**Kick-off: benchtop tube handler with balance and ionizer**

Research labs and biobanks sort and weigh frozen-store sample tubes by hand, and mistakes cost samples. We will build a small automated machine that moves single tubes between racks, reads the code on each tube's bottom, removes static and weighs the tube. We plan 60 a year.

**It must work with**
- Racks with the ANSI/SLAS microplate footprint, 127.76 x 85.48 mm, with 8 x 12 wells at 9 mm pitch and floors 1 to 3 mm thick. At least six racks stand in reach at once.
- Tubes 7 to 8.7 mm in diameter and 18 to 52 mm tall, picked from full racks.

**Performance**
- Payload 20 g. The head must also bear a downward pull of 10 N when a tube sticks.
- 600 tubes an hour, with every code read, from any well to any other.
- Weighing resolved to 0.5 mg. A tube set down badly must not harm the balance.
- It runs unattended, so it must notice a missed or lost tube.
- A power cut must neither drop a tube nor let the head sink.

**Place and supply**
- Bench space of 650 mm width, 550 mm depth and 400 mm height, including everything that moves, but not the plugs behind.
- At most 25 kg, for two people to lift.
- Mains of 110 to 220 V; electrical load 150 W.
- Indoor laboratory, 15 to 35 °C. Spills happen, so the weighing place must come apart for cleaning without harm to the balance.
- No loose cable may hang over the samples. The operator needs a stop control within reach. It will be assessed to IEC 61010-1.

**Our means**
We are an instrument maker with machining, sheet-metal work, additive manufacture, finishing and electronics assembly. Outside suppliers offer castings, mouldings, extrusions, gears, springs, heat treatment and catalogue motion parts.

---

**1. Tube tops set every height**
- The tallest tube, 52 mm on a 3 mm floor, ends 55 mm above the deck. A carried tube's foot must pass above that.
- The fingertips therefore run from 15 to 111 mm above the deck, a stroke of 96 mm. Carried 2 mm under the upper stop, the longest tube has its foot at 60 mm.
- The column's foot also passes at 60 mm and the X motor's box at 58 mm, which leaves 5 and 3 mm.

**2. The bridge moves, not the racks**
- Nine places, three by three at 134 x 101.6 mm, give seven nests and leave two rear places for balance and code reader.
- A sliding deck would need the rack field's 289 mm plus 266 mm of travel. That is 555 mm before any frame, over the 550 mm allowed.
- So the deck is fixed, a bridge runs front to back (Y), a carriage runs along it (X), and a head rises on the carriage (Z).

**3. Keeping a 432 mm bridge square**
- Driving one side only would magnify play. The blocks on each side stand 49 mm apart and the rails 400 mm, so 0.02 mm at the blocks becomes 0.16 mm at the far side.
- One motor therefore turns an 8 mm cross shaft with a belt at each end. With 31.5 N a side, the two sides differ in twist by 200 N mm x 53 mm / (77,000 x 402) = 0.0003 rad, or 0.002 mm at the belt.
- The spine is a 10 x 90 mm aluminium bar. A 10 N pull acts 76 mm ahead of its middle; at mid-span this twists it by 380 x 216 / (26,000 x 27,900) = 0.0001 rad, or 0.009 mm at the tool.
- The uprights are 6 mm plate, doweled to milled saddles so that the bridge goes back in the same place.

**4. Drive forces**

| Axis | Needed | Available |
|---|---|---|
| Y | 22 N at 3 m/s², with friction | 35 N at speed |
| X | 10 N at 4 m/s², with friction | 35 N at speed |
| Z | 4 N head, with friction, + 10 N pull = 14 N | 16 N at speed |

- X and Y use the same NEMA 17 stepper with encoder. Its 0.4 N m on a 6.37 mm pitch radius gives 63 N at rest. Belts and 20-tooth pulleys give 40 mm a turn.
- MGN12H guides carry X and Y, and an MGN9C guide carries Z.
- The X motor lies low behind the beam and drives a short jack shaft. This keeps it clear of the carriage, but its box overhangs the base by 56 mm at the rear stop.

**5. A head that stays up without a brake**
- On a belt like the others, the head's 3.3 N would turn the motor with 3.3 x 6.37 = 21 mN m, and a brake would be needed.
- A screw of 8 mm lead sees at most 3.3 x 8 / 2π = 4.2 mN m. The preloaded nut drags with 8 mN m, so the head stays.

**6. Fingers on the diagonals**
- Between side neighbours of 8.7 mm at 9 mm pitch only 0.3 mm is free, so two flat jaws cannot enter. On the diagonal 12.7 - 8.7 = 4.0 mm is free.
- Four hardened fingers, 2 mm wide with 1.5 mm tips, go there. Opened to 10.2 mm, they still clear the side neighbours by 1.0 mm.
- A garter spring closes them and a solenoid opens them through a cone, so a power cut leaves the tube held. Each pad presses with about 3.0 x 1.41 x 11 / 19.4 = 2.4 N. At a friction of 0.2, four pads hold 1.9 N against a 20 g tube's 0.2 N.
- The cone asks an estimated 12 N at the start; the warm solenoid gives 14 N. A nearly straight dwell then lets a smaller current hold the fingers open.
- An optical sensor in the gripper looks at the held cap after each pick, again just before the tube is set down, and once more when the fingers have let go and risen. The second look finds a tube lost on the way, the third one that has stayed on a finger.

**7. Reading and discharging in one stop**
- The camera is 38 mm long with its lens. Upright under a 40 mm housing it would have no viewing distance, so it lies flat and looks up by a 45° mirror.
- The ionizer stands outside the right side, where it takes no rack place. One row of its vents lies on the line where codes are read.

**8. A balance that survives clumsy loading**
- The pan is a closed cup with a 13 mm funnel. It stands on a spring, and its stem lands on the deck after 1 mm. The cell then feels about 1.1 N/mm x 1.1 mm = 1.2 N; it is safe to 5 N.
- Four loose spacers raise the floor for short tubes. One front screw frees the housing, and the pan lifts out for cleaning.
- The bare carrier would then pass any push straight to the cell. A fixed shield therefore stands over it on the deck, 30 mm high under the housing's roof at 39 mm. A loose cap, kept in a recess beside the pan, closes the shield's 16 mm hole once pan and spring are out.

**9. Cables and power**
- Flat cables roll in three loops, under the deck, inside the beam and beside the column, each clamped at both ends.
- A 150 W supply gives 24 V. A 5 A fuse sets the controller's continuous rating at 120 W.
- The stop button, on the right side at the front corner, cuts motors, solenoid and ionizer. The logic stays alive.
- Each large driver loses 2 x 1.2² x 0.5 = 1.44 W. At 45 K/W in 35 °C air it reaches about 100 °C, against a limit of 150 °C.

**Making, at 60 a year**
- *Milled 6061:* chassis, deck, uprights, saddles, spine, carriage, column, slide, station housings and the balance's shield. Most of them locate guides, bearings or racks, and seats and holes that must agree come from one set-up where possible. Casting tools would not pay, and castings would still need this machining.
- *Laser-cut and bent sheet:* steel for skirt, rear panel, ionizer and small brackets; 5052 aluminium for the bridge's covers and cable tray, to keep moving mass down. Inside radii equal the sheet's thickness, except in the skirt's tighter hems.
- *Turned:* posts, finger holder, cam, pan, spacers, shield cap and weight cup.
- *Sawn:* tie bar and housing bar, then drilled in a jig; the two shafts, then ground.
- *Printed PA12:* the head cover, for its rounded, slanted shape without a mould.
- *Bought:* guides, belts, pulleys, bearings, motors, solenoid, weigh cell, camera, supply, fan and high-voltage unit. The needle cassette must be made to our vents.

**Assembly and service**
1. Fit pins, feet, rails, buffers and posts to the chassis, then supply and controller.
2. Add cross shaft, Y motor, idlers, saddles and belts; tension the belts on the slotted brackets.
3. Build the bridge on the bench with carriage, column, slide, gripper, X drive and cable tray. Lay the flat cable in the column's groove first; the uprights and tie bar go on last.
4. Set the bridge on the saddles, dowel and screw it, lay the cables and run each axis by hand.
5. Fit rear panel, skirt and the ionizer's body.
6. Slide the built-up deck under the bridge, plugging in its stations while it stands short of its place.
7. Fit covers, ionizer hood, shield cap, pan and balance housing; test the earth and teach the racks.
- In service, with the head cover off, one set screw frees the holder with all four fingers. The ionizer's hood comes off without wires.

**Check against the brief**
- Racks: met, seven where six are asked. The tool passes the last well by 1.8 mm at the right.
- Tube sizes: met by geometry for tubes of similar height. Tubes close to the one being picked may stand at most about 5 mm taller, or they meet the fingers' garter spring. The pan's spacers are set by hand, so a weighing run should keep to similar lengths. Whether lengths may mix is to be asked of the buyer; garter spring and spacers would then change. Nothing over 55 mm may stand in a nest. A 52 mm tube stands 62 mm high in the pan, so the head must wait there while it is weighed.
- Payload 20 g: met by calculation, 0.2 N of 1.9 N. The barbs' bite is to be tested.
- 10 N pull: met by calculation, 14 N of 16 N at the screw. By friction alone the pads slip near 2 N, so a stuck tube may stay behind. If the buyer wants it out, garter spring and solenoid must be stronger.
- 600 an hour: to be tested. With every tube lifted to the top, the longest cycle would add up to two moves of 0.85 s, one of 0.86 s, four Z strokes of 94 / 150 = 0.63 s for the shortest tubes, 0.5 s of gripping and 0.3 s of reading: 5.9 s, or 610 an hour, before Z's acceleration is counted. At Y's 3 m/s² that would add 4 x 0.05 = 0.2 s and leave about 590 an hour. The control program therefore lifts tubes of every length only until their foot is 60 mm above the deck, at most 59 mm a stroke: Z then takes 4 x (59 / 150 + 0.05) = 1.77 s and the cycle 5.1 s, or about 700 an hour.
- Code reading: to be tested. The reading spot lies at the very end of Y travel, against the soft buffer, with no reserve, so the reader must move forward.
- Static: to be tested. The vents' effect at 166 mm isn't shown; the cycle leaves 6.0 - 5.1 = 0.9 s more for it.
- 0.5 mg: the cell resolves 0.1 mg; draughts and static are to be tested.
- Protected balance: met for a tube pressed straight down, 1.2 N of 5 N. A sideways push has no such stop: on the 45° funnel, Z's 16 N could pass on more than 5 N if the pads bite. Z needs less current there or the pan a close side stop, then a test.
- Cleaning: met by geometry for coming apart; harm to the balance stays open. Housing, pan and spring lift off, and the bare carrier, which must not be pushed, lies under shield and cap. A push on the cap goes into the deck, as its plug ends 30 - 1.5 - 24 = 4.5 mm above the carrier's sleeve. The cap must go on before anything is wiped; until then the sleeve lies open, 6 mm down the hole. The spring must come out before that: left in, it stands 38 - 30 = 8 mm out of the shield, and a cap pressed down on it could load the cell beyond its 5 N, so the spring must be fixed to the pan and lift out with it. Shield and cap are to be tested.
- Missed tubes: sensor fitted, to be tested on all caps.
- Power cut: met by calculation for head and grip, with a tube 4.5 of 8 mN m and 0.2 of 1.9 N.
- Bench space: met, 581 x 497 x 327 mm over all travel, of 650 x 550 x 400 mm.
- Mass: met, about 20 kg of 25 kg.
- Mains: met, the supply takes 110 to 220 V. 150 W: not shown. 120 W at the fuse is about 120 / 0.85 = 141 W from the mains, at an assumed efficiency of 85 %; at 80 % it would be 150 W, so the supply's data sheet must settle it.
- 15 to 35 °C: driver temperature to be tested.
- Cables and stop control: met, as all loops are clamped and the button sits at the front corner.
- IEC 61010-1: to be tested.
- Further weak spot: on the dwell only an estimated 0.6 N is left to shut the fingers at a friction of 0.18, so the cam must stay greased; a steeper dwell is to be worked out.

design.py (build123d, millimetres) builds the pieces and their assembly, and ends with product, the parts list, where each made piece names the folder of its shop programs. Its other words: bodies: what moves as one, the first standing still; joins: how the copies of a body hold; joints: a tree, each at 0 in the pose drawn; holds_by: the pair that keeps a setting, or hand, or load; lifts_off: kept on by its weight, or free to be pulled out; stops: copies that meet at the end of a range; couples: gears, screws, belts and cables; followers: pushed along until they touch; springs: their two ends; cables: drawn only; order: each copy with the way it comes from, and how far; show: about six seconds of the product at work; bends: pressed aside as the other moves; yearly: how many are made in a year; spec: the ratings, loads, sizes and flows of such a product; drives: what moves each axis; tools: tool points with their payload; unit: two parts of one bought reducer or screw. Part 1 of 4:

FILE: design.py
"""Benchtop tube handler: a bridge (Y) over a fixed deck, a carriage (X), and a pick head (Z) with four fingers."""

import functools
import math

from build123d import *


# ---- Base. Its pieces stand about the middle of the plan.
WIDTH, DEPTH = 457, 432
SHEET, SKIRT_T, BACK_T = 1, 1.5, 2  # the inside bend radius is one thickness
FOOT_H, CHASSIS_T = 16, 8
BED_Z = FOOT_H + CHASSIS_T
CHASSIS_W, CHASSIS_D = 450, 425
HEM_TOP, HEM_R, HEM_L, SKIRT_FLANGE = 96, 1.5 * SKIRT_T, 9, 13
SKIRT_TOP = HEM_TOP - HEM_R
SKIRT_END = 192  # the rear panel wraps the right corner, as a full side would meet the brake's ram
DECK_Z, DECK_T, DECK_W, DECK_FRONT, DECK_REAR = 95, 6, 428, -214, DEPTH / 2 - SHEET
DECK_EAR_W, SLOT_END = 453, -186  # the uprights' slots end at two ears of the deck
POST_D, POST_H = 12, DECK_Z - DECK_T - BED_Z
SPIGOT_D, SPIGOT_L, SPIGOT_PLAY, POST_THREAD = 6, 2.5, 0.05, 12  # the posts' ends locate the deck on the chassis
POSTS = [(x, y) for x in (-107, 107) for y in (-198, -6, 106)]
FEET = [(x, y) for x in (-185, 185) for y in (-184, 184)]
SKIRT_SCREWS = [(x, -208) for x in (-150, 0, 150)] + [(x, y) for x in (-220.5, 220.5) for y in (-150, 0, 150)]
PANEL_SCREWS = [(x, 209) for x in (-180, 0, 180)]
PANEL_TOP_SCREWS = [(x, DECK_Z - DECK_T / 2) for x in (-205, 0, 205)]  # into the deck's rear edge

# Nests for ANSI/SLAS microplate racks, 127.76 x 85.48, three by three
NEST_L, NEST_W, COLUMN_PITCH, ROW_PITCH = 128.4, 86, 134, 101.6
NEST_X, NEST_Y = 7, -56.6  # the middle nest
NEST_R = 1.6  # takes the largest rack, 128.01 x 85.73, with the sharpest corners, R1.58
STRIP_W, STRIP_H, STRIP_REACH, STRIP_TAB = COLUMN_PITCH - NEST_L, 5, 155, 4.2
STRIP_X = [NEST_X + k * COLUMN_PITCH for k in (-1.5, -0.5, 0.5, 1.5)]
STRIP_HOLES = [-150, -ROW_PITCH / 2, ROW_PITCH / 2, 150]
STRIP_SCREWS = [(x + shift, NEST_Y + y) for x, shift, n in zip(STRIP_X, (STRIP_TAB / 2, 0, 0, -STRIP_TAB / 2), (4, 4, 3, 4)) for y in STRIP_HOLES[:n]]
LABEL_L, LABEL_W, LABEL_T = 80, 16, 0.3
# Balance and reader take two of the rear places
NESTS = [(NEST_X + c * COLUMN_PITCH, NEST_Y + r * ROW_PITCH) for c in (-1, 0, 1) for r in (-1, 0, 1) if r < 1 or c < 0]

# ---- Guides and belts: MGN12H and MGN9C rails, GT2 belts 6 wide on 20-tooth pulleys, 40 mm a turn
RAIL_W, RAIL_H, RAIL_PITCH, BLOCK_W, BLOCK_H, BLOCK_L, BLOCK_HOLES = 12, 8, 25, 27, 13, 45.4, 20
PULLEY_R, PULLEY_L, FLANGE_D, BELT_W, BELT_T = 6.1, 14, 16, 6, 0.6  # BELT_T: the backing, without the teeth
PULLEY_FRONT = 4.5  # from the belt's middle to the flange's face
BELT_R = PULLEY_R + BELT_T
LOOP_CENTRES, Y_LOOP_ANGLE, X_LOOP_ANGLE = 35, 37, 44  # loops of 110 slope down to the motors
SHIM_T = 0.5
CLAMP_L, CLAMP_T, CLAMP_HOLES = 14, 4, [(-3.5, -7), (3.5, -7)]
CLAMP_SEAT, GAP_W, GAP_H, GAPS = BELT_T - 0.05, 1.2, 1.4, range(-6, 7, 2)  # its lands reach the backing between seven teeth
MOTOR_W, MOTOR_L, ENCODER_L, MOTOR_PILOT = 42, 38, 12, 22  # NEMA 17
MOTOR_HOLES = [(u, v) for u in (-15.5, 15.5) for v in (-15.5, 15.5)]
SWITCH_HOLES = (-9.5, 9.5)
LOCATING_D, LOCATING_L, LOCATING_SEAT = 3, 10, 2.99  # dowel pins, pressed in


def motor_offset(angle):
    """How far a motor lies beside and below the shaft that it drives."""
    return LOOP_CENTRES * math.cos(math.radians(angle)), LOOP_CENTRES * math.sin(math.radians(angle))


(Y_RUN, Y_DROP), (X_RUN, X_DROP) = motor_offset(Y_LOOP_ANGLE), motor_offset(X_LOOP_ANGLE)

# ---- Two high-flex flat cables, one on the other: 11 ways at 1.27 for the X drive, 13 ways at 1.0 for the head
RIBBON_W, RIBBON_T = 14, 1
RIBBON_ROOM, RIBBON_SCREW, RIBBON_TAB = RIBBON_W + 1, 12, 2  # in a clamp, whose screw stands beside the cable
RIBBON_PINCH, CLAMP_WALL = 0.85, 1  # a clamp's slot is this share of what it holds

# ---- Y drive
Y_RANGE = [-298, 2]
Y_RAIL_X, Y_RAIL_Y, Y_RAIL_L = 200, 10, 400
Y_RAIL_SCREWS = [(x, Y_RAIL_Y + (k - 7.5) * RAIL_PITCH) for x in (-Y_RAIL_X, Y_RAIL_X) for k in range(16)]
RAIL_DATUMS = [(side * (Y_RAIL_X - (RAIL_W + LOCATING_D) / 2), Y_RAIL_Y + k * 7 * RAIL_PITCH) for side in (-1, 1) for k in (-1, 0, 1)]  # each rail is pushed against three pins
Y_BELT_X, SHAFT_Y, SHAFT_Z, IDLER_Y = 174, 194, 67.5, -178
SHAFT_D, SHAFT_L = 8, 2 * (Y_BELT_X + PULLEY_FRONT)
BEARING_X = Y_BELT_X + PULLEY_FRONT - PULLEY_L - SHIM_T  # the blocks' outer faces
MID_BEARING_X = -11  # a third block takes the pull of the motor's belt
BEARING_BLOCK_T, BEARING_BLOCK_TOP, BEARING_BLOCK_FEET = 12, 11.5, (-5.5, 5.5)
IDLER_X = Y_BELT_X - 5
IDLER_SLOTS = [(-19, -7), (-19, 7)]
Y_MOTOR = (-40, SHAFT_Y - Y_RUN, SHAFT_Z - Y_DROP)
Y_LOOP_X = Y_MOTOR[0] + 13.5
BRACKET_T, BRACKET_FOOT, BRACKET_SLOTS = 2, 28, [(22, -13), (22, 13)]  # the screws stand clear of the belt
SADDLE_Y, SADDLE_Z, SADDLE_L, TAB_L = 159, BED_Z + BLOCK_H, 94, 20
SADDLE_H, SADDLE_GRIP = SHAFT_Z - BELT_R - SADDLE_Z, 7
BLOCKS_Y = (-24.5, 24.5)
SADDLE_HOLES = [(u * BLOCK_HOLES / 2, y + v * BLOCK_HOLES / 2) for y in BLOCKS_Y for u in (-1, 1) for v in (-1, 1)]
SADDLE_BOLTS, SADDLE_DOWELS = [(-24.5, 17), (0, 6), (24.5, 17)], [(-24.5, 6), (24.5, 6)]
BUFFER_D, BUFFER_H, BUSH_D, WASHER_T = 16, 22, 10, 1.6  # a soft sleeve on a steel bush that an M6 screw clamps
BUFFERS = [(x, SADDLE_Y + end + math.copysign(TAB_L + BUFFER_D, end) / 2) for x in (-Y_BELT_X, Y_BELT_X) for end in Y_RANGE]
Y_SWITCH = (-120, 143)
LOOP_X, LOOP_Y, FEED_Y = -133, -5, 85  # the Y cable loop, its fixed clamp, and the cables' way to it
CABLE_ARM_T, CABLE_ARM_Z, CABLE_ARM_SCREWS = 1.5, 82, [(-9.5, -12), (3.5, -12)]  # its top lies above belt, pulley and bearing block
TRANSIT_Z, TRANSIT_STOW = 12, (172, 40)  # for carrying, a screw through the rear panel holds the right saddle against its buffer

# ---- Bridge. Its pieces stand about the middle of the spine's front face, at the height of the X pulleys.
BEAM_Y, BEAM_Z = 165, 205
SPAN, UPRIGHT_T = 432, 6
HALF = SPAN / 2
TOP, REAR, FRONT, NECK, KNEE_LOW, KNEE_HIGH = 93, 53, -49, -23, -11, 21
LIP_TOP = HEM_TOP + 1 - BEAM_Z  # just above the skirt's hems
SPINE_T, SPINE_BOTTOM, SPINE_TOP = 10, -1, 89
SPINE_BOLTS = [(SPINE_T / 2, z) for z in (8, 30, 83)]
TIE_W, TIE_Y, TIE_Z, TIE_SCREWS = 10, 45, 84, (-170, 0, 170)
COVER_EDGE, COVER_SCREWS = 14.5, [(k * 95, 24) for k in range(-2, 3)]
X_RAIL_Z, X_RAIL_L = 7.5, 425
X_RAIL_SCREWS = [(k * RAIL_PITCH, X_RAIL_Z) for k in range(-8, 9)]
X_PULLEY, X_BELT_Y = 206.5, 21
PLATE_T, PLATE_BOLTS = 6, [(178, 16), (194, 16)]
MOTOR_PLATE_Y = SPINE_T + PLATE_T + 2 * (SHIM_T + PULLEY_L)
X_MOTOR = (X_RUN - X_PULLEY, MOTOR_PLATE_Y + PLATE_T, -X_DROP)
MOTOR_PLATE_END, MOTOR_BOX_SCREWS = -156, (-32, -17)
WEB_X, WEB_Z, WEB_L = (-8, 8), (9, 22), MOTOR_PLATE_Y - SPINE_T - PLATE_T  # joins the jack shaft's two bearing plates
WEB_SCREWS, WEB_PINS, WEB_PIN_DEPTH = [(-4, 18.5), (4, 12.5)], [(-4, 12.5), (4, 18.5)], 5
UPRIGHT_WAY_Y, UPRIGHT_WAYS = (20, 39), [(-126, -86), (-31, -15), (18, 34)]  # past the deck, to the motor, into the beam
WAY_Y = sum(UPRIGHT_WAY_Y) / 2
BEAM_LOOP_Z, TRAY_X, TRAY_Z, TRAY_FRONT, TRAY_LIP = 38, (-178, HALF - 2), (27.5, 55), SPINE_T + 30.5, 8  # the X cable loop stands on edge in a tray
TRAY_SCREWS, TRAY_CLAMPS = [(82 * k - 5, BEAM_LOOP_Z + RIBBON_SCREW) for k in range(-2, 3)], 3  # the left three also hold the cable's clamps
BOX_REAR, BOX_TOP, BOX_LOW, BOX_LOWEST = 105, 4, -45, -52
DUCT_T, DUCT_Y, DUCT_Z = 6, (-13, 49), (-107, 37)
DUCT_SCREWS = [(y, z) for y in (-8, 44) for z in (-101, 31)]
SHOE_T, SHOE_TOP, SHOE_SCREWS = 2, -81, [(-41, -97), (44, -89)]
FRONT_HOLE, TOP_HOLE, SPARE_HOLES = (-41, -15), (-7, 88), [(4, -16), (4, -26)]  # for options
X_SWITCH = (-184, 62)
BUMPER_H = 3

# ---- Head. Its pieces stand about the middle of the fingertips.
TOOL = (-184, 94, 169)
CARRIAGE_X = TOOL[0] - 2
X_END = HALF - BUMPER_H - BLOCK_L / 2
X_RANGE = [-X_END - CARRIAGE_X, X_END - CARRIAGE_X]
Z_RANGE, GRIP_STROKE = [-59, 37], 3  # the fingertips run from 15 to 111 above the deck, for tubes of 18 to 52 on rack floors of 1 to 3
CARRIAGE_T, ARM_T, ARM_END = 5, 7, 26
CARRIAGE_HOLES = [(u * BLOCK_HOLES / 2, X_RAIL_Z + v * BLOCK_HOLES / 2) for u in (-1, 1) for v in (-1, 1)]
CARRIAGE_WAY, HORN_X, HORN_TOP = (-19.5, -14.5), (-22, -9), 33  # the flat cable's window under the arm, and the horn that holds the Z cable loop
RISER_SCREWS, RISER_CRANK, RISER_BACK, RISER_CLAMP = [(x, -BELT_R - ARM_T / 2) for x in (-4, 4)], 17, 17, (0, BEAM_LOOP_Z + RIBBON_SCREW)
COLUMN_W, COLUMN_Y, COLUMN_Z = 28, 39, (-14, 98)  # its foot passes 60 above the deck, 5 over the tallest racked tube
COLUMN_FRONT, COLUMN_BACK = COLUMN_Y - COLUMN_W / 2, COLUMN_Y + COLUMN_W / 2
COLUMN_LEFT, COLUMN_HEAD = -10.5, COLUMN_Z[1] - 11  # under its head, the left side makes room for the Z cable loop
COLUMN_BOLTS = [(x, z) for x in (-5.5, 5.5) for z in (-4, 9)]
GROOVE_Z, GROOVE_DEPTH = (15, 66), RIBBON_T + 0.3  # for the flat cable, in the column's back
GREASE_HOLE = (COLUMN_Y, COLUMN_Z[0] + 5)
Z_LOOP_X, Z_LOOP_ROOM, Z_LOOP_SCREW, SMALL_CLAMP_L = -14.5, 5.4, 5.5, 7  # five ways, in clamps whose screws stand beside them
SLIDE_CLAMP, SLIDE_PAD = (Z_LOOP_X + Z_LOOP_SCREW, 80), 2  # on a pad above the Z block
HORN_CLAMP = (Z_LOOP_X - Z_LOOP_SCREW + TOOL[0] - CARRIAGE_X, HORN_TOP - 4)  # on the carriage
SCREW_Y, SCREW_L, POCKET_W, POCKET_FLOOR = COLUMN_Y + 0.3, 109, 16, -8  # the motor stands clear of the rail's end
NUT_Z, NUT_H, NUT_SCREWS, LEAD = 47, 10, (-4, 4), 8
Z_MOTOR_L, Z_MOTOR_HOLES = 31, [(u, v) for u in (-11.5, 11.5) for v in (-11.5, 11.5)]  # NEMA 11
Z_RAIL_Z, Z_RAIL_L, Z_BLOCK_Z = 52, 130, 61
Z_RAIL_SCREWS = [(0, Z_RAIL_Z + 20 * k) for k in range(-3, 3)]  # its seventh hole lies above the column
Z_BLOCK_HOLES = [(x, Z_BLOCK_Z + z) for x in (-7.5, 7.5) for z in (-5, 5)]
SLIDE_Y, SLIDE_T, SLIDE_LEFT, SLIDE_TOP, CHEEK_X, CHEEK_END = 9, 6, -18, 100, (15, 19), SCREW_Y + 8.5
SOLENOID_D, SOLENOID_L = 25, 46
RELIEF_W, RELIEF_Z, RELIEF_GAP = 23, 45.5, 6  # the solenoid lies in the slide's front
Z_SWITCH, SWITCH_L, SWITCH_GAP, FLAG_W, FLAG_Z = (11.5, 30), 22, 0.5, 5, (56, 70)  # the switch sees its flag over the top 11 mm of the stroke
SWITCH_END, SWITCH_ROOM = COLUMN_FRONT - SHEET - SWITCH_GAP - SWITCH_L, 3
SENSOR_PITCH = 0.5  # M4 x 0.5
BODY_W, BODY_FRONT, BODY_Z, SET_SCREW_Z = 30, -18.5, (27, 49), 32
BODY_BOLTS, BOLT_RECESS = [(x, 38.5) for x in (-10.5, 10.5)], 2.5
SENSOR, SENSOR_L, SENSOR_EYE, SENSOR_AIM = (-15, 19), 18, 3, 37  # lies along x, and looks down between two fingers at the held cap, 20 away
LUG_X, LUG_WALL = (3.5, Z_SWITCH[0] - SWITCH_ROOM), SENSOR[0] - BODY_FRONT  # the body's lug for that sensor
HOLDER_D, HOLDER_Z, SHANK_D, SHANK_PLAY, SHANK_TOP, SHANK_FLAT = 16, (15, 24.5), 12, 0.02, 37, 0.5
FINGER_T, SLOT_W, SLOT_H, FINGER_ANGLES = 2, 2.2, 10, (45, 135, 225, 315)  # the tips enter the diagonal gaps between tubes
PIVOT, PIN_D, PIN_L, PIN_PLAY, EYE_R = (5.8, 21.5), 2, 8, 0.1, 2.5
SEAT_D, TIP_T, TIP_LEAD_IN, NOSE_Z, NOSE_R = 6.4, 1.5, 0.9, 9.5, 1.5
PAD_Z, BARBS, BARB_PITCH, BARB_DEPTH = 1.3, 3, 0.8, 0.3
RING_R, RING_Z, RING_CORD, RING_WIRE = 6.5, 10.5, 2, 0.3
CAM_D, CAM_TIP_D, CAM_Z, CAM_POINT, CAM_THREAD = 6, 3.3, 10, 0.8, 8.5
CAM_ANGLE, DWELL_ANGLE, DWELL_L = math.radians(30), math.radians(6), 2  # a cone opens the fingers, and a nearly straight dwell keeps them open
DWELL_D, HOLDER_BORE = CAM_D - 2 * DWELL_L * math.tan(DWELL_ANGLE), CAM_D + 0.3
CAM_CONE = (DWELL_D - CAM_TIP_D) / 2 / math.tan(CAM_ANGLE)
CAM_L = BODY_Z[1] - 7 - CAM_Z  # it seats on the plunger's collar
HOOD_W, HOOD_WALL, HOOD_MORE, HOOD_R = 42, 1.5, 1, 4  # the blue cover; its floor and left wall are thicker by HOOD_MORE
HOOD_FRONT, HOOD_REAR, HOOD_BOTTOM, HOOD_KNEE, HOOD_TOP = -21, 48, 12, 93, 121
HOOD_SCREWS = [(x, SLIDE_Y + SLIDE_T / 2) for x in (-12, 12)]
HOOD_SIDE_SCREW = (SLIDE_Y + SLIDE_T / 2, 43)  # in the slide's edge, ahead of the uprights
BOARD_T, NYLON_T = 1.6, 0.5
HEAD_BOARD, HEAD_BOARD_AT = (35.5, 22), (-17.75, -7, SLIDE_TOP + NYLON_T)  # on top of the slide, with its sockets upward
HEAD_BOARD_SCREWS = [(x, SLIDE_Y + SLIDE_T / 2) for x in (-14.75, 14.75)]
HEAD_BOARD_HOLES = [(x - HEAD_BOARD_AT[0], y - HEAD_BOARD_AT[1]) for x, y in HEAD_BOARD_SCREWS]

# ---- Stations on the deck
BALANCE, BALANCE_W, BALANCE_L, BALANCE_H, BALANCE_END = (2.5, 120), 65, 172, 42, 8
HOUSING_SCREW = (-8, 12)  # frees the housing, which then lifts off its two pins
HOUSING_PINS = [(x, (BALANCE_L - BALANCE_END) / 2) for x in (-24, 24)]
BAR_L, BAR_T, BAR_H, BAR_SCREWS = 22, 8, 20, [(-7, 0), (7, 0)]  # stands on the deck behind the front wall, and takes that screw
BAR_AT = (HOUSING_SCREW[0], BALANCE_END + (BAR_T - BALANCE_L) / 2)
SHIELD_X, SHIELD_Y, SHIELD_H, SHIELD_ROOF = (-28, 14), (-69.5, -40.5), 30, 3  # stands between that bar and the weigh cell, left of the cell's lead
SHIELD_ROOM, SHIELD_SCREWS = [(-9.5, 9.5), (-67.5, -30)], [(-19, -64), (-19, -46)]  # the room for the pan's carrier is open toward the cell
CAP_AT, CAP_D, CAP_H, CAP_PLUG, CAP_PLAY = (-18, -55), 19, 4, 1.5, 0.4  # the cap's place while the pan is in
CELL_Y, CELL_SCREWS = (-40, 64), [(x, y) for x in (-16, 16) for y in (-30, 50)]
PAN_Y, PAN_D, PAN_PLAY, PAN_BORE, PAN_DEPTH, PAN_OPENING = -58, 11, 0.05, 8.9, 31.5, 16
COLLAR_D, COLLAR_H, FUNNEL_D, STEM_D, STOP_GAP = 14, 4, 13, 4, 1
CONE_D, CONE_ANGLE = 8, 118  # centres a tube's foot
CONE_H = CONE_D / 2 / math.tan(math.radians(CONE_ANGLE / 2))
PAN_SPACERS, PAN_SPACER_D, PAN_SPACER_H = 4, 8.8, 4.5
CARRIER_Z, CARRIER_T, CARRIER_SCREWS, SLEEVE_D, SLEEVE_H = 5, 2, [(x, CELL_Y[0] - 5) for x in (-4, 4)], 15, 19
PAN_SPRING_D, PAN_SPRING_WIRE, PAN_SPRING_COILS, PAN_SPRING_SAG = 13.6, 1.1, 6, 0.1  # 1.1 N/mm; it sags under the pan's own weight
PAN_SPRING_L = BALANCE_H - COLLAR_H - CARRIER_Z - SLEEVE_H
WEIGHT_D, WEIGHT_PLAY = 10, 0.3  # OIML 10 g
READER, READER_H, READER_ROOF = (62, 96), 40, 6  # under the spot where it reads a tube
VIEW_D, LIGHT_D, LIGHT_H, LIGHT_ROOM, LIGHT_WAY = 16, 25, 3, 0.5, 5
READER_SCREWS = [(-22.5, 10), (-22.5, 88), (30, 10), (30, 92)]
CAMERA_Y, CAMERA_SCREWS, MIRROR_SCREWS = 56, [(-10, 56), (10, 56)], [(-7, 22), (7, 22)]
WINDOW, WINDOW_SIZE = (3, 7), (50, 54, 3)
CUP, CUP_D, CUP_H, CUP_BORE, CUP_DEPTH = (-60, 128), 19, 19, WEIGHT_D + WEIGHT_PLAY, 12
DECK_WAYS = [(BALANCE[0] + 22.5, BALANCE[1] - 60), (READER[0] + 23, READER[1] + 39)]  # well ahead of the cross shaft

# ---- Ionizer, about its lower front corner on the skirt's side
ION, ION_W, ION_D, ION_H = (WIDTH / 2, 81, 3), 122, 108, 267
ION_KNEE, ION_SLOPE = 249, 21
VENT_W, VENT_H, VENT_Y = 11, 18, (15, 33)
VENTS = [(y, 151 + 23.5 * k) for y in VENT_Y for k in range(4)]
ION_MOUNTS, ION_WAY, ION_EARTH = [(19, 67), (89, 67)], (54, 7), (61, 50)
ION_LEDS = [(109, 150), (109, 161)]
LAMP_FLANGE_Y, LAMP_FLANGE_W, LAMP_FLANGE_Z, BEND_RELIEF = 3.4, 20, (140, 171), 1.5  # carries the lamps behind the hood
FAN, FAN_HOLES = (56, 186), [(u, v) for u in (-35.75, 35.75) for v in (-35.75, 35.75)]
EMITTER_SCREWS, HV_SCREWS = [(52, 150), (52, 222)], [(40, 100), (82, 100)]
ION_SCREWS = [(x, z) for x in (20, 102) for z in (9, ION_H - 9)]

# ---- Electrics in the base
SUPPLY, SUPPLY_SCREWS = (-41, -40), [(0, -39), (0, 39)]
BOARD_AT, BOARD_SIZE, SPACER_H = (16, 114), (130, 99), 6
BOARD_HOLES = [(x, y) for x in (4, 65, 126) for y in (4, 76)] + [(4, 95), (126, 95)]
BOARD_SCREWS = [(BOARD_AT[0] + x, BOARD_AT[1] + y) for x, y in BOARD_HOLES]
BOARD_TOP = BED_Z + SPACER_H + BOARD_T
SERIAL_X, D_SUB_Y, USB_X = (28, 66), 94, 104  # on the board
DRIVERS = [(24 + 19 * k, 23) for k in range(3)]  # on the board: Y, X and Z
INLET, INLET_SCREWS = (-122, 43), (-29, 29)  # IEC 60320 C14
STOP_BUTTON = (-192, 71)  # on the right side at the front corner, by the operator's hand and outside the bridge's way
EARTH_POINTS, PANEL_EARTH, CHASSIS_WAY = [(-80, 110), (148, 66)], (-68, 43), (140, 100)  # for the mains and for the ionizer
LOCK_T, LUG_T, WAY_D = 0.5, 0.8, 10  # the stations' plugs pass through the grommets
CORD_D, CORD_SCREW, CORD_TAB = 5, 7, 2  # sheathed leads of 2 x 0.75, in P-clips
MAINS_X, STOP_X = -95, (128, 2)
LEAD_X, LEAD_CLIP_Y = DECK_WAYS[1][0], (106, 96)  # the stations' leads are clipped under the deck, and again on the chassis
CORD_CLIPS = [(MAINS_X, 145), (MAINS_X, 62), (STOP_X[0], -150), (STOP_X[0], 0), (STOP_X[1], 105), (LEAD_X, LEAD_CLIP_Y[1])]

# ---- Threads and hole features
PITCH = {2.5: 0.45, 3: 0.5, 4: 0.7, 5: 0.8, 6: 1, 10: 1.5}
CLEARANCE = {2.5: 2.9, 3: 3.4, 4: 4.5, 5: 5.5}
SUNK_HEAD = {3: 6.72, 4: 8.96}
LEAD_IN, DOWEL_D = 0.4, 5
PIN_SLOT_PLAY, PIN_SLOT_TRAVEL = 0.03, 1  # across and along the slot for the second of two pins
Y_SEAT, X_SEAT, REGISTER = 15.99, 10.99, MOTOR_PILOT + 0.1  # press fits for 688 and 685 bearings; the motors' pilots slip in
WAY = {"+X": (1, 0, 0), "-X": (-1, 0, 0), "+Y": (0, 1, 0), "-Y": (0, -1, 0), "+Z": (0, 0, 1), "-Z": (0, 0, -1)}
ON_END = (Align.CENTER, Align.CENTER, Align.MIN)
HANGING = (Align.CENTER, Align.CENTER, Align.MAX)
CUT = Mode.SUBTRACT


def places(face, level, spots):
    """Places on the face that looks along `face`; spots are its two other coordinates, in the order x, y, z."""
    k = "XYZ".index(face[1])
    return [Plane((*s[:k], level, *s[k:]), x_dir=(0, 1, 0) if k == 0 else (1, 0, 0), z_dir=WAY[face]).location for s in spots]


def on(face, level, spots=((0, 0),)):
    return Locations(*places(face, level, spots))


def moved(spots, by):
    return [(u + by[0], v + by[1]) for u, v in spots]


def both_sides(spots):
    return [(side * u, v) for side in (-1, 1) for u, v in spots]


def block(x, y, z, mode=Mode.ADD):
    with Locations((min(x), min(y), min(z))):
        Box(abs(x[1] - x[0]), abs(y[1] - y[0]), abs(z[1] - z[0]), align=Align.MIN, mode=mode)


def pad(sketch, axis, start, end, mode=Mode.ADD):
    """Extrudes a sketch of the two other coordinates along an axis."""
    plane = {"X": Plane.YZ.offset(start), "Y": Plane.XZ.offset(-start), "Z": Plane.XY.offset(start)}[axis]
    extrude(plane * sketch, end - start, dir=WAY["+" + axis], mode=mode)


def outline(*corners):
    """A polygon; a third number rounds that corner."""
    with BuildSketch() as s:
        Polygon(*[c[:2] for c in corners], align=None)
        for u, v, r in (c for c in corners if len(c) == 3):
            fillet(s.vertices().sort_by_distance((u, v, 0))[0], r)
    return s.sketch


def rounded(u, v, r):
    return outline((u[0], v[0], r), (u[1], v[0], r), (u[1], v[1], r), (u[0], v[1], r))


def slots(spots, length, width, angle=0):
    with BuildSketch() as s:
        with Locations(*spots):
            SlotOverall(length, width, rotation=angle)
    return s.sketch


def bent(*corners, t=SHEET):
    """The section of a bent sheet, by its outer corners, turning left."""
    with BuildSketch() as s:
        with BuildLine():
            FilletPolyline(*corners, radius=2 * t)
            offset(amount=t, side=Side.LEFT)
        make_face()
    return s.sketch


def turned(*corners):
    """Revolves a profile of (radius, z) about Z."""
    revolve(Plane.XZ * outline(*corners), Axis.Z)


def boss(d, height):
    Cylinder(d / 2, height, align=ON_END)


def bore(d, depth):
    Cylinder(d / 2, depth, align=HANGING, mode=CUT)


def seat(d, depth):
    """A bore with a lead-in."""
    bore(d, depth)
    Cone(d / 2, d / 2 + LEAD_IN, LEAD_IN, align=HANGING, mode=CUT)


def pin_slot(pins, d, axis, mouth, end):
    """The second of two pins stands in a slot with a lead-in. It points at the first, so that their distance may scatter"""
    ((u0, v0), (u, v)), width = pins, d + PIN_SLOT_PLAY
    pad(slots([(u, v)], width + PIN_SLOT_TRAVEL, width, math.degrees(math.atan2(v - v0, u - u0))), axis, mouth, end, CUT)
    chamfer(edges(Select.LAST).filter_by(lambda e: abs(getattr(e.center(), axis) - mouth) < 0.001), LEAD_IN)


def tapped(d, depth):
    """A blind thread, drilled four pitches deeper."""
    bore(d, depth)
    bore(round(d - PITCH[d], 2), depth + 4 * PITCH[d])


def sunk(d, depth, below=0):
    """A clearance hole for a countersunk screw, whose head lies `below` the face."""
    bore(CLEARANCE[d], depth)
    Cone(CLEARANCE[d] / 2, SUNK_HEAD[d] / 2 + below, (SUNK_HEAD[d] - CLEARANCE[d]) / 2 + below, align=HANGING, mode=CUT)


# ================================================================ Base
def make_chassis():
    """Top face at z = 0"""
    with BuildPart() as p:
        pad(rounded((-CHASSIS_W / 2, CHASSIS_W / 2), (-CHASSIS_D / 2, CHASSIS_D / 2), 3), "Z", -CHASSIS_T, 0)
        with on("+Z", 0, Y_RAIL_SCREWS + SKIRT_SCREWS + PANEL_SCREWS + BOARD_SCREWS + Y_SWITCH_SCREWS + FLOOR_CLAMP_SCREWS + CORD_CLIP_SCREWS):
            bore(3, CHASSIS_T)
        with on("+Z", 0, RAIL_DATUMS):
            bore(LOCATING_SEAT, CHASSIS_T)
        with on("+Z", 0, POSTS):
            seat(SPIGOT_D, SPIGOT_L + 1)
            bore(CLEARANCE[4], CHASSIS_T)
        with on("+Z", 0, BUFFERS):
            bore(6, CHASSIS_T)
        with on("+Z", 0, IDLER_SCREWS + BRACKET_SCREWS + EARTH_POINTS):
            bore(4, CHASSIS_T)
        with on("+Z", 0, FEET):
            bore(5, CHASSIS_T)
        with on("+Z", 0, BEARING_BLOCK_SCREWS):
            bore(CLEARANCE[4], CHASSIS_T)
        with on("+Z", 0, moved(SUPPLY_SCREWS, SUPPLY)):
            bore(CLEARANCE[3], CHASSIS_T)
        with on("+Z", 0, [CHASSIS_WAY]):
            bore(WAY_D, CHASSIS_T)
        pad(slots([(x, -70) for x in range(30, 91, 15)], 120, 8, 90), "Z", -CHASSIS_T, 0, CUT)  # air inlet
    return p.part


Y_SWITCH_SCREWS = moved([(x, 0) for x in SWITCH_HOLES], Y_SWITCH)
BEARING_BLOCK_SCREWS = [(x, SHAFT_Y + y) for x in (BEARING_BLOCK_T / 2 - BEARING_X, BEARING_X - BEARING_BLOCK_T / 2, MID_BEARING_X + BEARING_BLOCK_T / 2) for y in BEARING_BLOCK_FEET]
IDLER_SCREWS = both_sides(moved(IDLER_SLOTS, (IDLER_X, IDLER_Y)))
BRACKET_SCREWS = moved(BRACKET_SLOTS, Y_MOTOR)
FLOOR_CLAMP_SCREWS = [(LOOP_X - RIBBON_SCREW, LOOP_Y), (LOOP_X - RIBBON_SCREW, FEED_Y - 20), (LOOP_X + 22, FEED_Y - RIBBON_SCREW)]
CORD_CLIP_SCREWS = moved(CORD_CLIPS, (-CORD_SCREW, 0))


def make_deck():
    """Top face at z = 0"""
    w, ear = DECK_W / 2, DECK_EAR_W / 2
    with BuildPart() as p:
        pad(outline((-ear, DECK_FRONT, 2), (ear, DECK_FRONT, 2), (ear, SLOT_END, 1), (w, SLOT_END, 3.5), (w, DECK_REAR, 2), (-w, DECK_REAR, 2),
                    (-w, SLOT_END, 3.5), (-ear, SLOT_END, 1)), "Z", -DECK_T, 0)
        with on("+Y", DECK_REAR, moved(PANEL_TOP_SCREWS, (0, -DECK_Z))):
            tapped(3, 7)
        with on("+Z", 0, POSTS):
            sunk(4, DECK_T)
            bore(SPIGOT_D, DECK_T)
        with on("+Z", 0, STRIP_SCREWS + moved(MIRROR_SCREWS, READER) + [DECK_CLIP_SCREW]):
            bore(3, DECK_T)
        with on("+Z", 0, moved(HOUSING_PINS, BALANCE)):
            bore(LOCATING_SEAT, DECK_T)
        with on("+Z", 0, STATION_SCREWS + CELL_MOUNTS):
            bore(CLEARANCE[3], DECK_T)
        with on("+Z", 0, DECK_WAYS):
            bore(WAY_D, DECK_T)
    return p.part


DECK_CLIP_SCREW = (LEAD_X - CORD_SCREW, LEAD_CLIP_Y[0])
STATION_SCREWS = moved(moved(BAR_SCREWS, BAR_AT) + SHIELD_SCREWS, BALANCE) + moved(READER_SCREWS, READER) + [CUP]
CELL_MOUNTS = moved(CELL_SCREWS, BALANCE) + moved(CAMERA_SCREWS, READER)


def make_post():
    with BuildPart() as p:
        boss(POST_D, POST_H)
        chamfer(p.edges().filter_by(GeomType.CIRCLE), 0.5)
        with on("+Z", -SPIGOT_L):
            boss(SPIGOT_D - SPIGOT_PLAY, POST_H + 2 * SPIGOT_L)
        chamfer(p.edges().group_by(Axis.Z)[0] + p.edges().group_by(Axis.Z)[-1], 0.3)
        with on("+Z", POST_H + SPIGOT_L):
            tapped(4, POST_THREAD)
        with on("-Z", -SPIGOT_L):
            tapped(4, POST_THREAD)
    return p.part


def make_skirt():
    """Front and sides in one, with flanges under the chassis and an open hem along each slot; underside at z = 0"""
    w, d, top, r = WIDTH / 2, DEPTH / 2, SKIRT_TOP - FOOT_H + SKIRT_T, 2 * SKIRT_T
    with BuildSketch() as hem:
        with BuildLine():
            Line((HEM_R, HEM_R - HEM_L), (HEM_R, 0))
            CenterArc((0, 0), HEM_R, 0, 180)
            Line((-HEM_R, 0), (-HEM_R, HEM_R - HEM_L))
            offset(amount=SKIRT_T, side=Side.LEFT)
        make_face()
    with BuildPart() as p:
        pad(bent((-w, d), (-w, -d), (w, -d), (w, SKIRT_END), t=SKIRT_T), "Z", r, top)
        pad(bent((-d, top), (-d, 0), (SKIRT_FLANGE - d, 0), t=SKIRT_T), "X", r - w, w - r)
        pad(bent((w - SKIRT_FLANGE, 0), (w, 0), (w, top), t=SKIRT_T), "Y", SKIRT_FLANGE + 1 - d, SKIRT_END)
        pad(bent((-w, top), (-w, 0), (SKIRT_FLANGE - w, 0), t=SKIRT_T), "Y", SKIRT_FLANGE + 1 - d, d - SKIRT_FLANGE - 1)
        pad(Pos(w - HEM_R, top) * hem.sketch, "Y", SLOT_END + 1, SKIRT_END)
        pad(Pos(HEM_R - w, top) * hem.sketch, "Y", SLOT_END + 1, d)
        with on("-Z", 0, SKIRT_SCREWS):
            bore(CLEARANCE[3], SKIRT_T)
        with on("+X", w, moved(ION_MOUNTS, (ION[1], ION[2] - FOOT_H + SKIRT_T))):
            bore(4.2, SKIRT_T)  # clinch nuts
        with on("+X", w, moved([STOP_BUTTON], (0, SKIRT_T - FOOT_H))):
            bore(16.2, SKIRT_T)
    return p.part


def make_rear_panel():
    """Its left return backs the skirt's free end. Outer face at y = 0, z as in the product"""
    w, low, r, seam = WIDTH / 2, FOOT_H - SHEET, 2 * SHEET, SKIRT_END + 0.3 - DEPTH / 2
    left = SKIRT_T + 0.3 - w
    with BuildPart() as p:
        pad(bent((w, seam), (w, 0), (left, 0), (left, -12)), "Z", low + r, HEM_TOP)
        pad(bent((-SKIRT_FLANGE, low), (0, low), (0, HEM_TOP)), "X", left + r, w - r)
        block((-w, left + HEM_L / 2), (-13, 0), (HEM_TOP - HEM_L - 1, HEM_TOP), CUT)  # clears the hem
        with on("-Z", low, moved(PANEL_SCREWS, (0, -DEPTH / 2))):
            bore(CLEARANCE[3], SHEET)
        with on("+Y", 0, PANEL_TOP_SCREWS + [(Y_RAIL_X, SADDLE_Z + TRANSIT_Z)]):
            bore(CLEARANCE[3], SHEET)
        pad(rounded((INLET[0] - 23.5, INLET[0] + 23.5), (INLET[1] - 14, INLET[1] + 14), 1), "Y", -SHEET, 0, CUT)
        with on("+Y", 0, [(INLET[0] + x, INLET[1]) for x in INLET_SCREWS] + [TRANSIT_STOW]):
            bore(4.2, SHEET)  # clinch nuts
        with on("+Y", 0, [PANEL_EARTH]):
            bore(CLEARANCE[4], SHEET)
        for x in SERIAL_X:  # D-sub 9
            pad(rounded((BOARD_AT[0] + x - 16, BOARD_AT[0] + x + 16), (BOARD_TOP - 0.5, BOARD_TOP + 13.5), 1), "Y", -SHEET, 0, CUT)
        pad(rounded((BOARD_AT[0] + USB_X - 7, BOARD_AT[0] + USB_X + 7), (BOARD_TOP - 0.5, BOARD_TOP + 12), 1), "Y", -SHEET, 0, CUT)  # USB type B
        pad(slots([(x, 74) for x in range(20, 141, 8)], 22, 3, 90), "Y", -SHEET, 0, CUT)  # air outlet
    return p.part


def rack_strip(sides, rows):
    """A rail between nests, with tabs that hold the racks front to back; about the middle row."""
    end = STRIP_REACH if rows == 3 else ROW_PITCH - NEST_W / 2
    edge, tab = STRIP_W / 2, STRIP_W / 2 + STRIP_TAB
    nests = [(k - 1) * ROW_PITCH for k in range(rows)]
    with BuildPart() as p:
        pad(rounded((-tab if -1 in sides else -edge, tab), (-STRIP_REACH, end), 1.5), "Z", 0, STRIP_H)
        for side in sides:
            for y in nests:
                pad(rounded((side * edge, side * (tab + 3)), (y - NEST_W / 2, y + NEST_W / 2), NEST_R), "Z", 0, STRIP_H, CUT)
        chamfer(p.edges().group_by(Axis.Z)[-1], 0.8)  # lead-in for the racks
        with on("+Z", STRIP_H, [(0 if len(sides) == 2 else STRIP_TAB / 2, y) for y in STRIP_HOLES[:rows + 1]]):
            sunk(3, STRIP_H)
    return p.part


def make_edge_strip():
    return rack_strip((1,), 3)


def make_long_strip():
    return rack_strip((-1, 1), 3)


def make_short_strip():
    return rack_strip((-1, 1), 2)


def make_place_label():
    """The blank that carries a nest's bar code"""
    with BuildPart() as p:
        pad(rounded((-LABEL_L / 2, LABEL_L / 2), (-LABEL_W / 2, LABEL_W / 2), 1.5), "Z", 0, LABEL_T)
    return p.part


# ================================================================ Y drive
def make_saddle():
    """Rides on two blocks, carries an upright at +x and the belt's clamp at -x; about the rail's middle"""
    out, back, tab = HALF - Y_RAIL_X, -15, Y_BELT_X - Y_RAIL_X - 12
    with BuildPart() as p:
        pad(outline((out, -SADDLE_L / 2), (out, SADDLE_L / 2), (back, SADDLE_L / 2, 2), (back, TAB_L / 2, 4.5), (tab, TAB_L / 2, 2),
                    (tab, -TAB_L / 2, 2), (back, -TAB_L / 2, 4.5), (back, -SADDLE_L / 2, 2)), "Z", 0, SADDLE_H)
        with on("+Z", SADDLE_H, SADDLE_HOLES):
            bore(CLEARANCE[3], SADDLE_H)
            bore(6, SADDLE_H - SADDLE_GRIP)
        with on("+Z", SADDLE_H, [(Y_BELT_X - Y_RAIL_X + v, u) for u, v in CLAMP_HOLES]):
            tapped(3, 8)
        with on("+X", out, SADDLE_BOLTS):
            tapped(4, 11)
        with on("+X", out, SADDLE_DOWELS):
            seat(DOWEL_D, 8)
        with on("+Y", SADDLE_L / 2, [(0, TRANSIT_Z)]):
            tapped(3, 9)
    return p.part


def make_belt_clamp():
    """Screwed down beside the belt, which runs along x under its teeth; GT2, 2 mm pitch"""
    with BuildPart() as p:
        pad(rounded((-CLAMP_L / 2, CLAMP_L / 2), (-10.5, 4.5), 0.3), "Z", 0, CLAMP_T)
        block((-CLAMP_L, CLAMP_L), (-3.5, 5), (0, CLAMP_SEAT), CUT)
        pad(slots([(x, 2) for x in GAPS], 11.6, GAP_W, 90), "Z", 0, GAP_H, CUT)
        with on("+Z", CLAMP_T, CLAMP_HOLES):
            bore(CLEARANCE[3], CLAMP_T)
    return p.part


def make_bearing_block():
    """Holds a 688 bearing from +x against a shoulder; about the bearing's outer face"""
    floor = BED_Z - SHAFT_Z
    with BuildPart() as p:
        pad(outline((-13, floor), (13, floor), (13, BEARING_BLOCK_TOP, 6), (-13, BEARING_BLOCK_TOP, 6)), "X", -BEARING_BLOCK_T, 0)
        with on("+X", 0):
            seat(Y_SEAT, 5)
            bore(14, BEARING_BLOCK_T)
        with on("-Z", floor, [(-BEARING_BLOCK_T / 2, y) for y in BEARING_BLOCK_FEET]):
            tapped(4, 11)
    return p.part


def make_idler_bracket():
    """Slides on its slots to tension a Y belt; about the foot of the idler's face"""
    with BuildPart() as p:
        block((-26, 0), (-14, 14), (0, 6))
        pad(rounded((-10, 0), (-14, 14), 1), "Z", 0, SHAFT_Z - BED_Z + 7)
        pad(slots(IDLER_SLOTS, 8.5, CLEARANCE[4], 90), "Z", 0, 6, CUT)
        with on("+X", 0, [(0, SHAFT_Z - BED_Z)]):
            bore(5, 10)
    return p.part


def make_y_motor_bracket():
    """About the middle of the motor's face"""
    floor = BED_Z - Y_MOTOR[2]
    with BuildPart() as p:
        pad(bent((0, MOTOR_W / 2), (0, floor), (BRACKET_FOOT, floor), t=BRACKET_T), "Y", -MOTOR_W / 2, MOTOR_W / 2)
        with on("+X", BRACKET_T):
            bore(MOTOR_PILOT + 0.3, BRACKET_T)
        with on("+X", BRACKET_T, MOTOR_HOLES):
            bore(CLEARANCE[3], BRACKET_T)
        pad(slots(BRACKET_SLOTS, 7.5, CLEARANCE[4], 90), "Z", floor, floor + BRACKET_T, CUT)
    return p.part


FLAT_DEPTH, FLAT_L, SHAFT_PLAY = 0.5, 6, 0.02  # pulleys and bearings slide on
HUB_SCREW = PULLEY_FRONT - PULLEY_L + 3  # from the belt's middle to a pulley's set screw
CROSS_FLATS = [-Y_BELT_X - HUB_SCREW, Y_LOOP_X + HUB_SCREW, Y_BELT_X + HUB_SCREW]
JACK_D, JACK_L = 5, 2 * (5 + SHIM_T + PULLEY_L)
JACK_Y = SPINE_T + PLATE_T - 5 + JACK_L / 2
JACK_FLATS = [X_BELT_Y + k * PULLEY_L - HUB_SCREW - JACK_Y for k in (0, 1)]


def shaft(d, length, flats):
    """Along x, with a flat for each pulley's set screw."""
    with BuildPart() as p:
        Cylinder((d - SHAFT_PLAY) / 2, length, rotation=(0, 90, 0))
        chamfer(p.edges().filter_by(GeomType.CIRCLE), 0.3)
        for x in flats:
            block((x - FLAT_L / 2, x + FLAT_L / 2), (-d, d), (d / 2 - FLAT_DEPTH, d), CUT)
    return p.part


def make_cross_shaft():
    return shaft(SHAFT_D, SHAFT_L, CROSS_FLATS)


FLAG_Y = Y_SWITCH[1] - BEAM_Y - WAY_Y
ARM_CLAMP_SCREWS = [(HALF + LOOP_X - RIBBON_SCREW, FLAG_Y), (HALF - Y_BELT_X - 6, -RIBBON_SCREW)]


def make_cable_arm():
    """Carries the flat cables from their loop over the left belt to the upright, and ends in the Y home flag; about the cables' way at the upright"""
    t, reach, drop = CABLE_ARM_T, HALF + Y_SWITCH[0] + CABLE_ARM_T / 2, CABLE_ARM_Z - BED_Z - 5
    front, rear, wing = -RIBBON_SCREW - 5, 9.5, ARM_CLAMP_SCREWS[0][0] - 5
    with BuildPart() as p:
        pad(bent((10, 0), (0, 0), (0, -18), t=t), "Y", front, rear)
        pad(bent((reach, -drop), (reach, 0), (reach - 10, 0), t=t), "Y", FLAG_Y - 5, FLAG_Y + 5)
        pad(outline((5, front), (wing, front, 5), (wing, FLAG_Y - 5, 2), (reach - 2 * t, FLAG_Y - 5), (reach - 2 * t, rear, 5), (5, rear)), "Z", -t, 0)
        with on("+X", t, CABLE_ARM_SCREWS):
            bore(CLEARANCE[3], t)
        with on("+Z", 0, ARM_CLAMP_SCREWS):
            bore(4.2, t)  # clinch nuts
    return p.part


# ================================================================ Bridge
UPRIGHT_BOLTS = moved(SADDLE_BOLTS, (SADDLE_Y - BEAM_Y, SADDLE_Z - BEAM_Z))
UPRIGHT_DOWELS = moved(SADDLE_DOWELS, (SADDLE_Y - BEAM_Y, SADDLE_Z - BEAM_Z))
CABLE_ARM_HOLES = moved(CABLE_ARM_SCREWS, (WAY_Y, CABLE_ARM_Z - BEAM_Z))


def upright(side):
    """Inner face at x = 0; the left one carries the X drive and the cables."""
    face, level, foot = "+X" if side > 0 else "-X", side * UPRIGHT_T, SADDLE_Z - BEAM_Z
    with BuildPart() as p:
        pad(outline((FRONT, foot, 2), (REAR - 8, foot, 2), (REAR - 8, LIP_TOP, 3.5), (REAR, LIP_TOP, 1), (REAR, TOP, 1), (NECK, TOP, 1),
                    (NECK, KNEE_HIGH, 8), (FRONT, KNEE_LOW, 4)), "X", 0, level)
        with on(face, level, UPRIGHT_BOLTS + SPINE_BOLTS):
            sunk(4, UPRIGHT_T)
        with on(face, level, [(TIE_Y, TIE_Z)]):
            sunk(3, UPRIGHT_T)
        with on(face, level, UPRIGHT_DOWELS[:1]):
            seat(DOWEL_D, UPRIGHT_T)
        pin_slot(UPRIGHT_DOWELS, DOWEL_D, "X", level, 0)
        with on(face, level, SHOE_SCREWS + [FRONT_HOLE] + (DUCT_SCREWS + CABLE_ARM_HOLES + [TOP_HOLE] if side < 0 else [])):
            bore(3, UPRIGHT_T)
        if side > 0:
            with on(face, level, SPARE_HOLES):
                bore(4, UPRIGHT_T)
        else:
            for z in UPRIGHT_WAYS:
                pad(rounded(UPRIGHT_WAY_Y, z, 4), "X", 0, level, CUT)
    return p.part


def make_left_upright():
    return upright(-1)


def make_right_upright():
    return upright(1)


def make_shoe_plate():
    """Closes the inside of an upright above the deck"""
    with BuildPart() as p:
        pad(rounded((FRONT, REAR), (LIP_TOP, SHOE_TOP), 1), "X", 0, SHOE_T)
        with on("+X", SHOE_T, SHOE_SCREWS):
            bore(CLEARANCE[3], SHOE_T)
    return p.part


def make_duct():
    """Covers the cables outside the left upright; its open side is x = 0"""
    with BuildPart() as p:
        pad(rounded(DUCT_Y, DUCT_Z, 2), "X", -DUCT_T, 0)
        pad(rounded((DUCT_Y[0] + 10, DUCT_Y[1] - 10), (DUCT_Z[0] + 3, DUCT_Z[1] - 3), 4.5), "X", 1.5 - DUCT_T, 0, CUT)
        with on("-X", -DUCT_T, DUCT_SCREWS):
            sunk(3, DUCT_T)
    return p.part


X_SWITCH_SCREWS = moved([(0, z) for z in SWITCH_HOLES], X_SWITCH)


def make_spine():
    with BuildPart() as p:
        block((-HALF, HALF), (0, SPINE_T), (SPINE_BOTTOM, SPINE_TOP))
        with on("-Y", 0, X_RAIL_SCREWS + COVER_SCREWS + X_SWITCH_SCREWS + TRAY_SCREWS):
            bore(3, SPINE_T)
        with on("-Y", 0, both_sides(PLATE_BOLTS)):
            bore(4, SPINE_T)
        for face, x in (("-X", -HALF), ("+X", HALF)):
            with on(face, x, SPINE_BOLTS):
                tapped(4, 11.2)
    return p.part


def make_cable_tray():
    """On the spine's back, between the X cable loop and the belt; its lip gives the cable a round edge"""
    (floor, top), middle = TRAY_Z, (SPINE_T + TRAY_FRONT) / 2
    with BuildPart() as p:
        pad(bent((SPINE_T, top), (SPINE_T, floor), (middle, floor)), "X", *TRAY_X)
        pad(bent((TRAY_FRONT, floor + SHEET - TRAY_LIP), (TRAY_FRONT, floor + SHEET), (middle, floor + SHEET)), "X", *TRAY_X)
        with on("+Y", SPINE_T + SHEET, TRAY_SCREWS):
            bore(CLEARANCE[3], SHEET)
    return p.part


def make_tie_bar():
    with BuildPart() as p:
        Box(SPAN, TIE_W, TIE_W)
        with on("+Y", TIE_W / 2, [(x, 0) for x in TIE_SCREWS]):
            bore(3, TIE_W)
        for face, x in (("-X", -HALF), ("+X", HALF)):
            with on(face, x):
                tapped(3, 8)
    return p.part


def make_beam_cover():
    with BuildPart() as p:
        pad(bent((REAR, TIE_Z - 8), (REAR, TOP), (-SHEET, TOP), (-SHEET, COVER_EDGE)), "X", 0.5 - HALF, HALF - 0.5)
        with on("-Y", -SHEET, COVER_SCREWS):
            bore(CLEARANCE[3], SHEET)
        with on("+Y", REAR, [(x, TIE_Z) for x in TIE_SCREWS]):
            bore(CLEARANCE[3], SHEET)
    return p.part

def make_beam_back():
    """Closes the beam from behind, under the cover's return"""
    with BuildPart() as p:
        pad(rounded((0.5 - HALF, HALF - 0.5), (COVER_EDGE, TIE_Z + 6), 1), "Y", REAR - SHEET - BACK_T, REAR - SHEET)
        pad(rounded((-WIDTH / 2, WEB_X[1] + 2 - X_PULLEY), (0, WEB_Z[1] + 1), 2), "Y", MOTOR_PLATE_Y, REAR, CUT)  # round the motor plate
        with on("+Y", REAR - SHEET, [(x, TIE_Z) for x in TIE_SCREWS]):
            bore(CLEARANCE[3], BACK_T)
    return p.part


def pulley_plate(side):
    """The outline of the plates behind the spine's ends, about the pulley's axis; cut back over the carriage's arm."""
    return outline(*[(side * x, z, r) for x, z, r in ((8, -9, 3), (8, 22, 2), (-36, 22, 2), (-36, 9, 2), (-8, 9, 6.5), (-8, -9, 3))])


def make_jack_plate():
    """Holds the jack shaft's front bearing; two pins in its web put the rear one in line"""
    with BuildPart() as p:
        pad(pulley_plate(-1), "Y", 0, PLATE_T)
        pad(rounded(WEB_X, WEB_Z, 2), "Y", PLATE_T, PLATE_T + WEB_L)
        with on("+Y", PLATE_T):
            seat(X_SEAT, 5)
            bore(9.5, PLATE_T)
        with on("+Y", PLATE_T, [(X_PULLEY - x, z) for x, z in PLATE_BOLTS]):
            bore(CLEARANCE[4], PLATE_T)
        with on("+Y", PLATE_T + WEB_L, WEB_SCREWS):
            tapped(3, 8)
        with on("+Y", PLATE_T + WEB_L, WEB_PINS):
            seat(LOCATING_SEAT, WEB_PIN_DEPTH + 1)
    return p.part


def make_idler_plate():
    """Slides on its slots to tension the X belt"""
    with BuildPart() as p:
        pad(pulley_plate(1), "Y", 0, PLATE_T)
        with on("+Y", PLATE_T):
            bore(5, PLATE_T)
        pad(slots([(x - X_PULLEY + 0.5, z) for x, z in PLATE_BOLTS], 8.5, CLEARANCE[4]), "Y", 0, PLATE_T, CUT)
    return p.part


def make_x_motor_plate():
    """Holds the jack shaft's rear bearing, and the X motor on slots that tension the loop; the motor's leads pass at its left; about that bearing"""
    (left, web), top, right, motor = WEB_X, WEB_Z[1], MOTOR_PLATE_END + X_PULLEY, (X_RUN, -X_DROP)
    with BuildPart() as p:
        pad(outline((3, -47, 2), (right, -47), (right, -2), (web, 10, 4.5), (web, top, 2), (left, top, 2), (left, -10, 3), (3, -10, 4.5)), "Y", 0, PLATE_T)
        with on("-Y", 0):
            seat(X_SEAT, 5)
            bore(9.5, PLATE_T)
        for spots, width in (([motor], MOTOR_PILOT + 0.3), (moved(MOTOR_HOLES, motor), CLEARANCE[3])):
            pad(slots(spots, width + 2, width, -X_LOOP_ANGLE), "Y", 0, PLATE_T, CUT)
        with on("-Y", 0, WEB_SCREWS):
            bore(CLEARANCE[3], PLATE_T)
        with on("-Y", 0, WEB_PINS[:1]):
            seat(LOCATING_D, PLATE_T)
        pin_slot(WEB_PINS, LOCATING_D, "Y", 0, PLATE_T)
        with on("+X", right, [(PLATE_T / 2, z) for z in MOTOR_BOX_SCREWS]):
            tapped(3, 6)
    return p.part


def make_jack_shaft():
    return shaft(JACK_D, JACK_L, JACK_FLATS)


def make_motor_box():
    """Covers the X motor; its left wall is x = 0"""
    w, r, front = MOTOR_PLATE_END + HALF + SHEET, 2 * SHEET, X_MOTOR[1] + 0.5
    with BuildPart() as p:
        pad(bent((w, front), (w, BOX_REAR), (0, BOX_REAR), (0, front)), "Z", BOX_LOW + r, BOX_TOP - r)
        pad(bent((front, BOX_LOWEST), (BOX_REAR, BOX_LOW), (BOX_REAR, BOX_TOP), (front, BOX_TOP)), "X", r, w - r)
        for x, edge in ((0, front), (w - SHEET, MOTOR_PLATE_Y - 1)):
            pad(outline((edge, BOX_LOWEST), (BOX_REAR - 5, BOX_LOW - 0.5), (BOX_REAR - r, BOX_LOW + r), (BOX_REAR - r, BOX_TOP - r), (BOX_REAR - 5, BOX_TOP), (edge, BOX_TOP)), "X", x, x + SHEET)
        with on("+X", w, [(MOTOR_PLATE_Y + PLATE_T / 2, z) for z in MOTOR_BOX_SCREWS]):
            bore(CLEARANCE[3], SHEET)
    return p.part
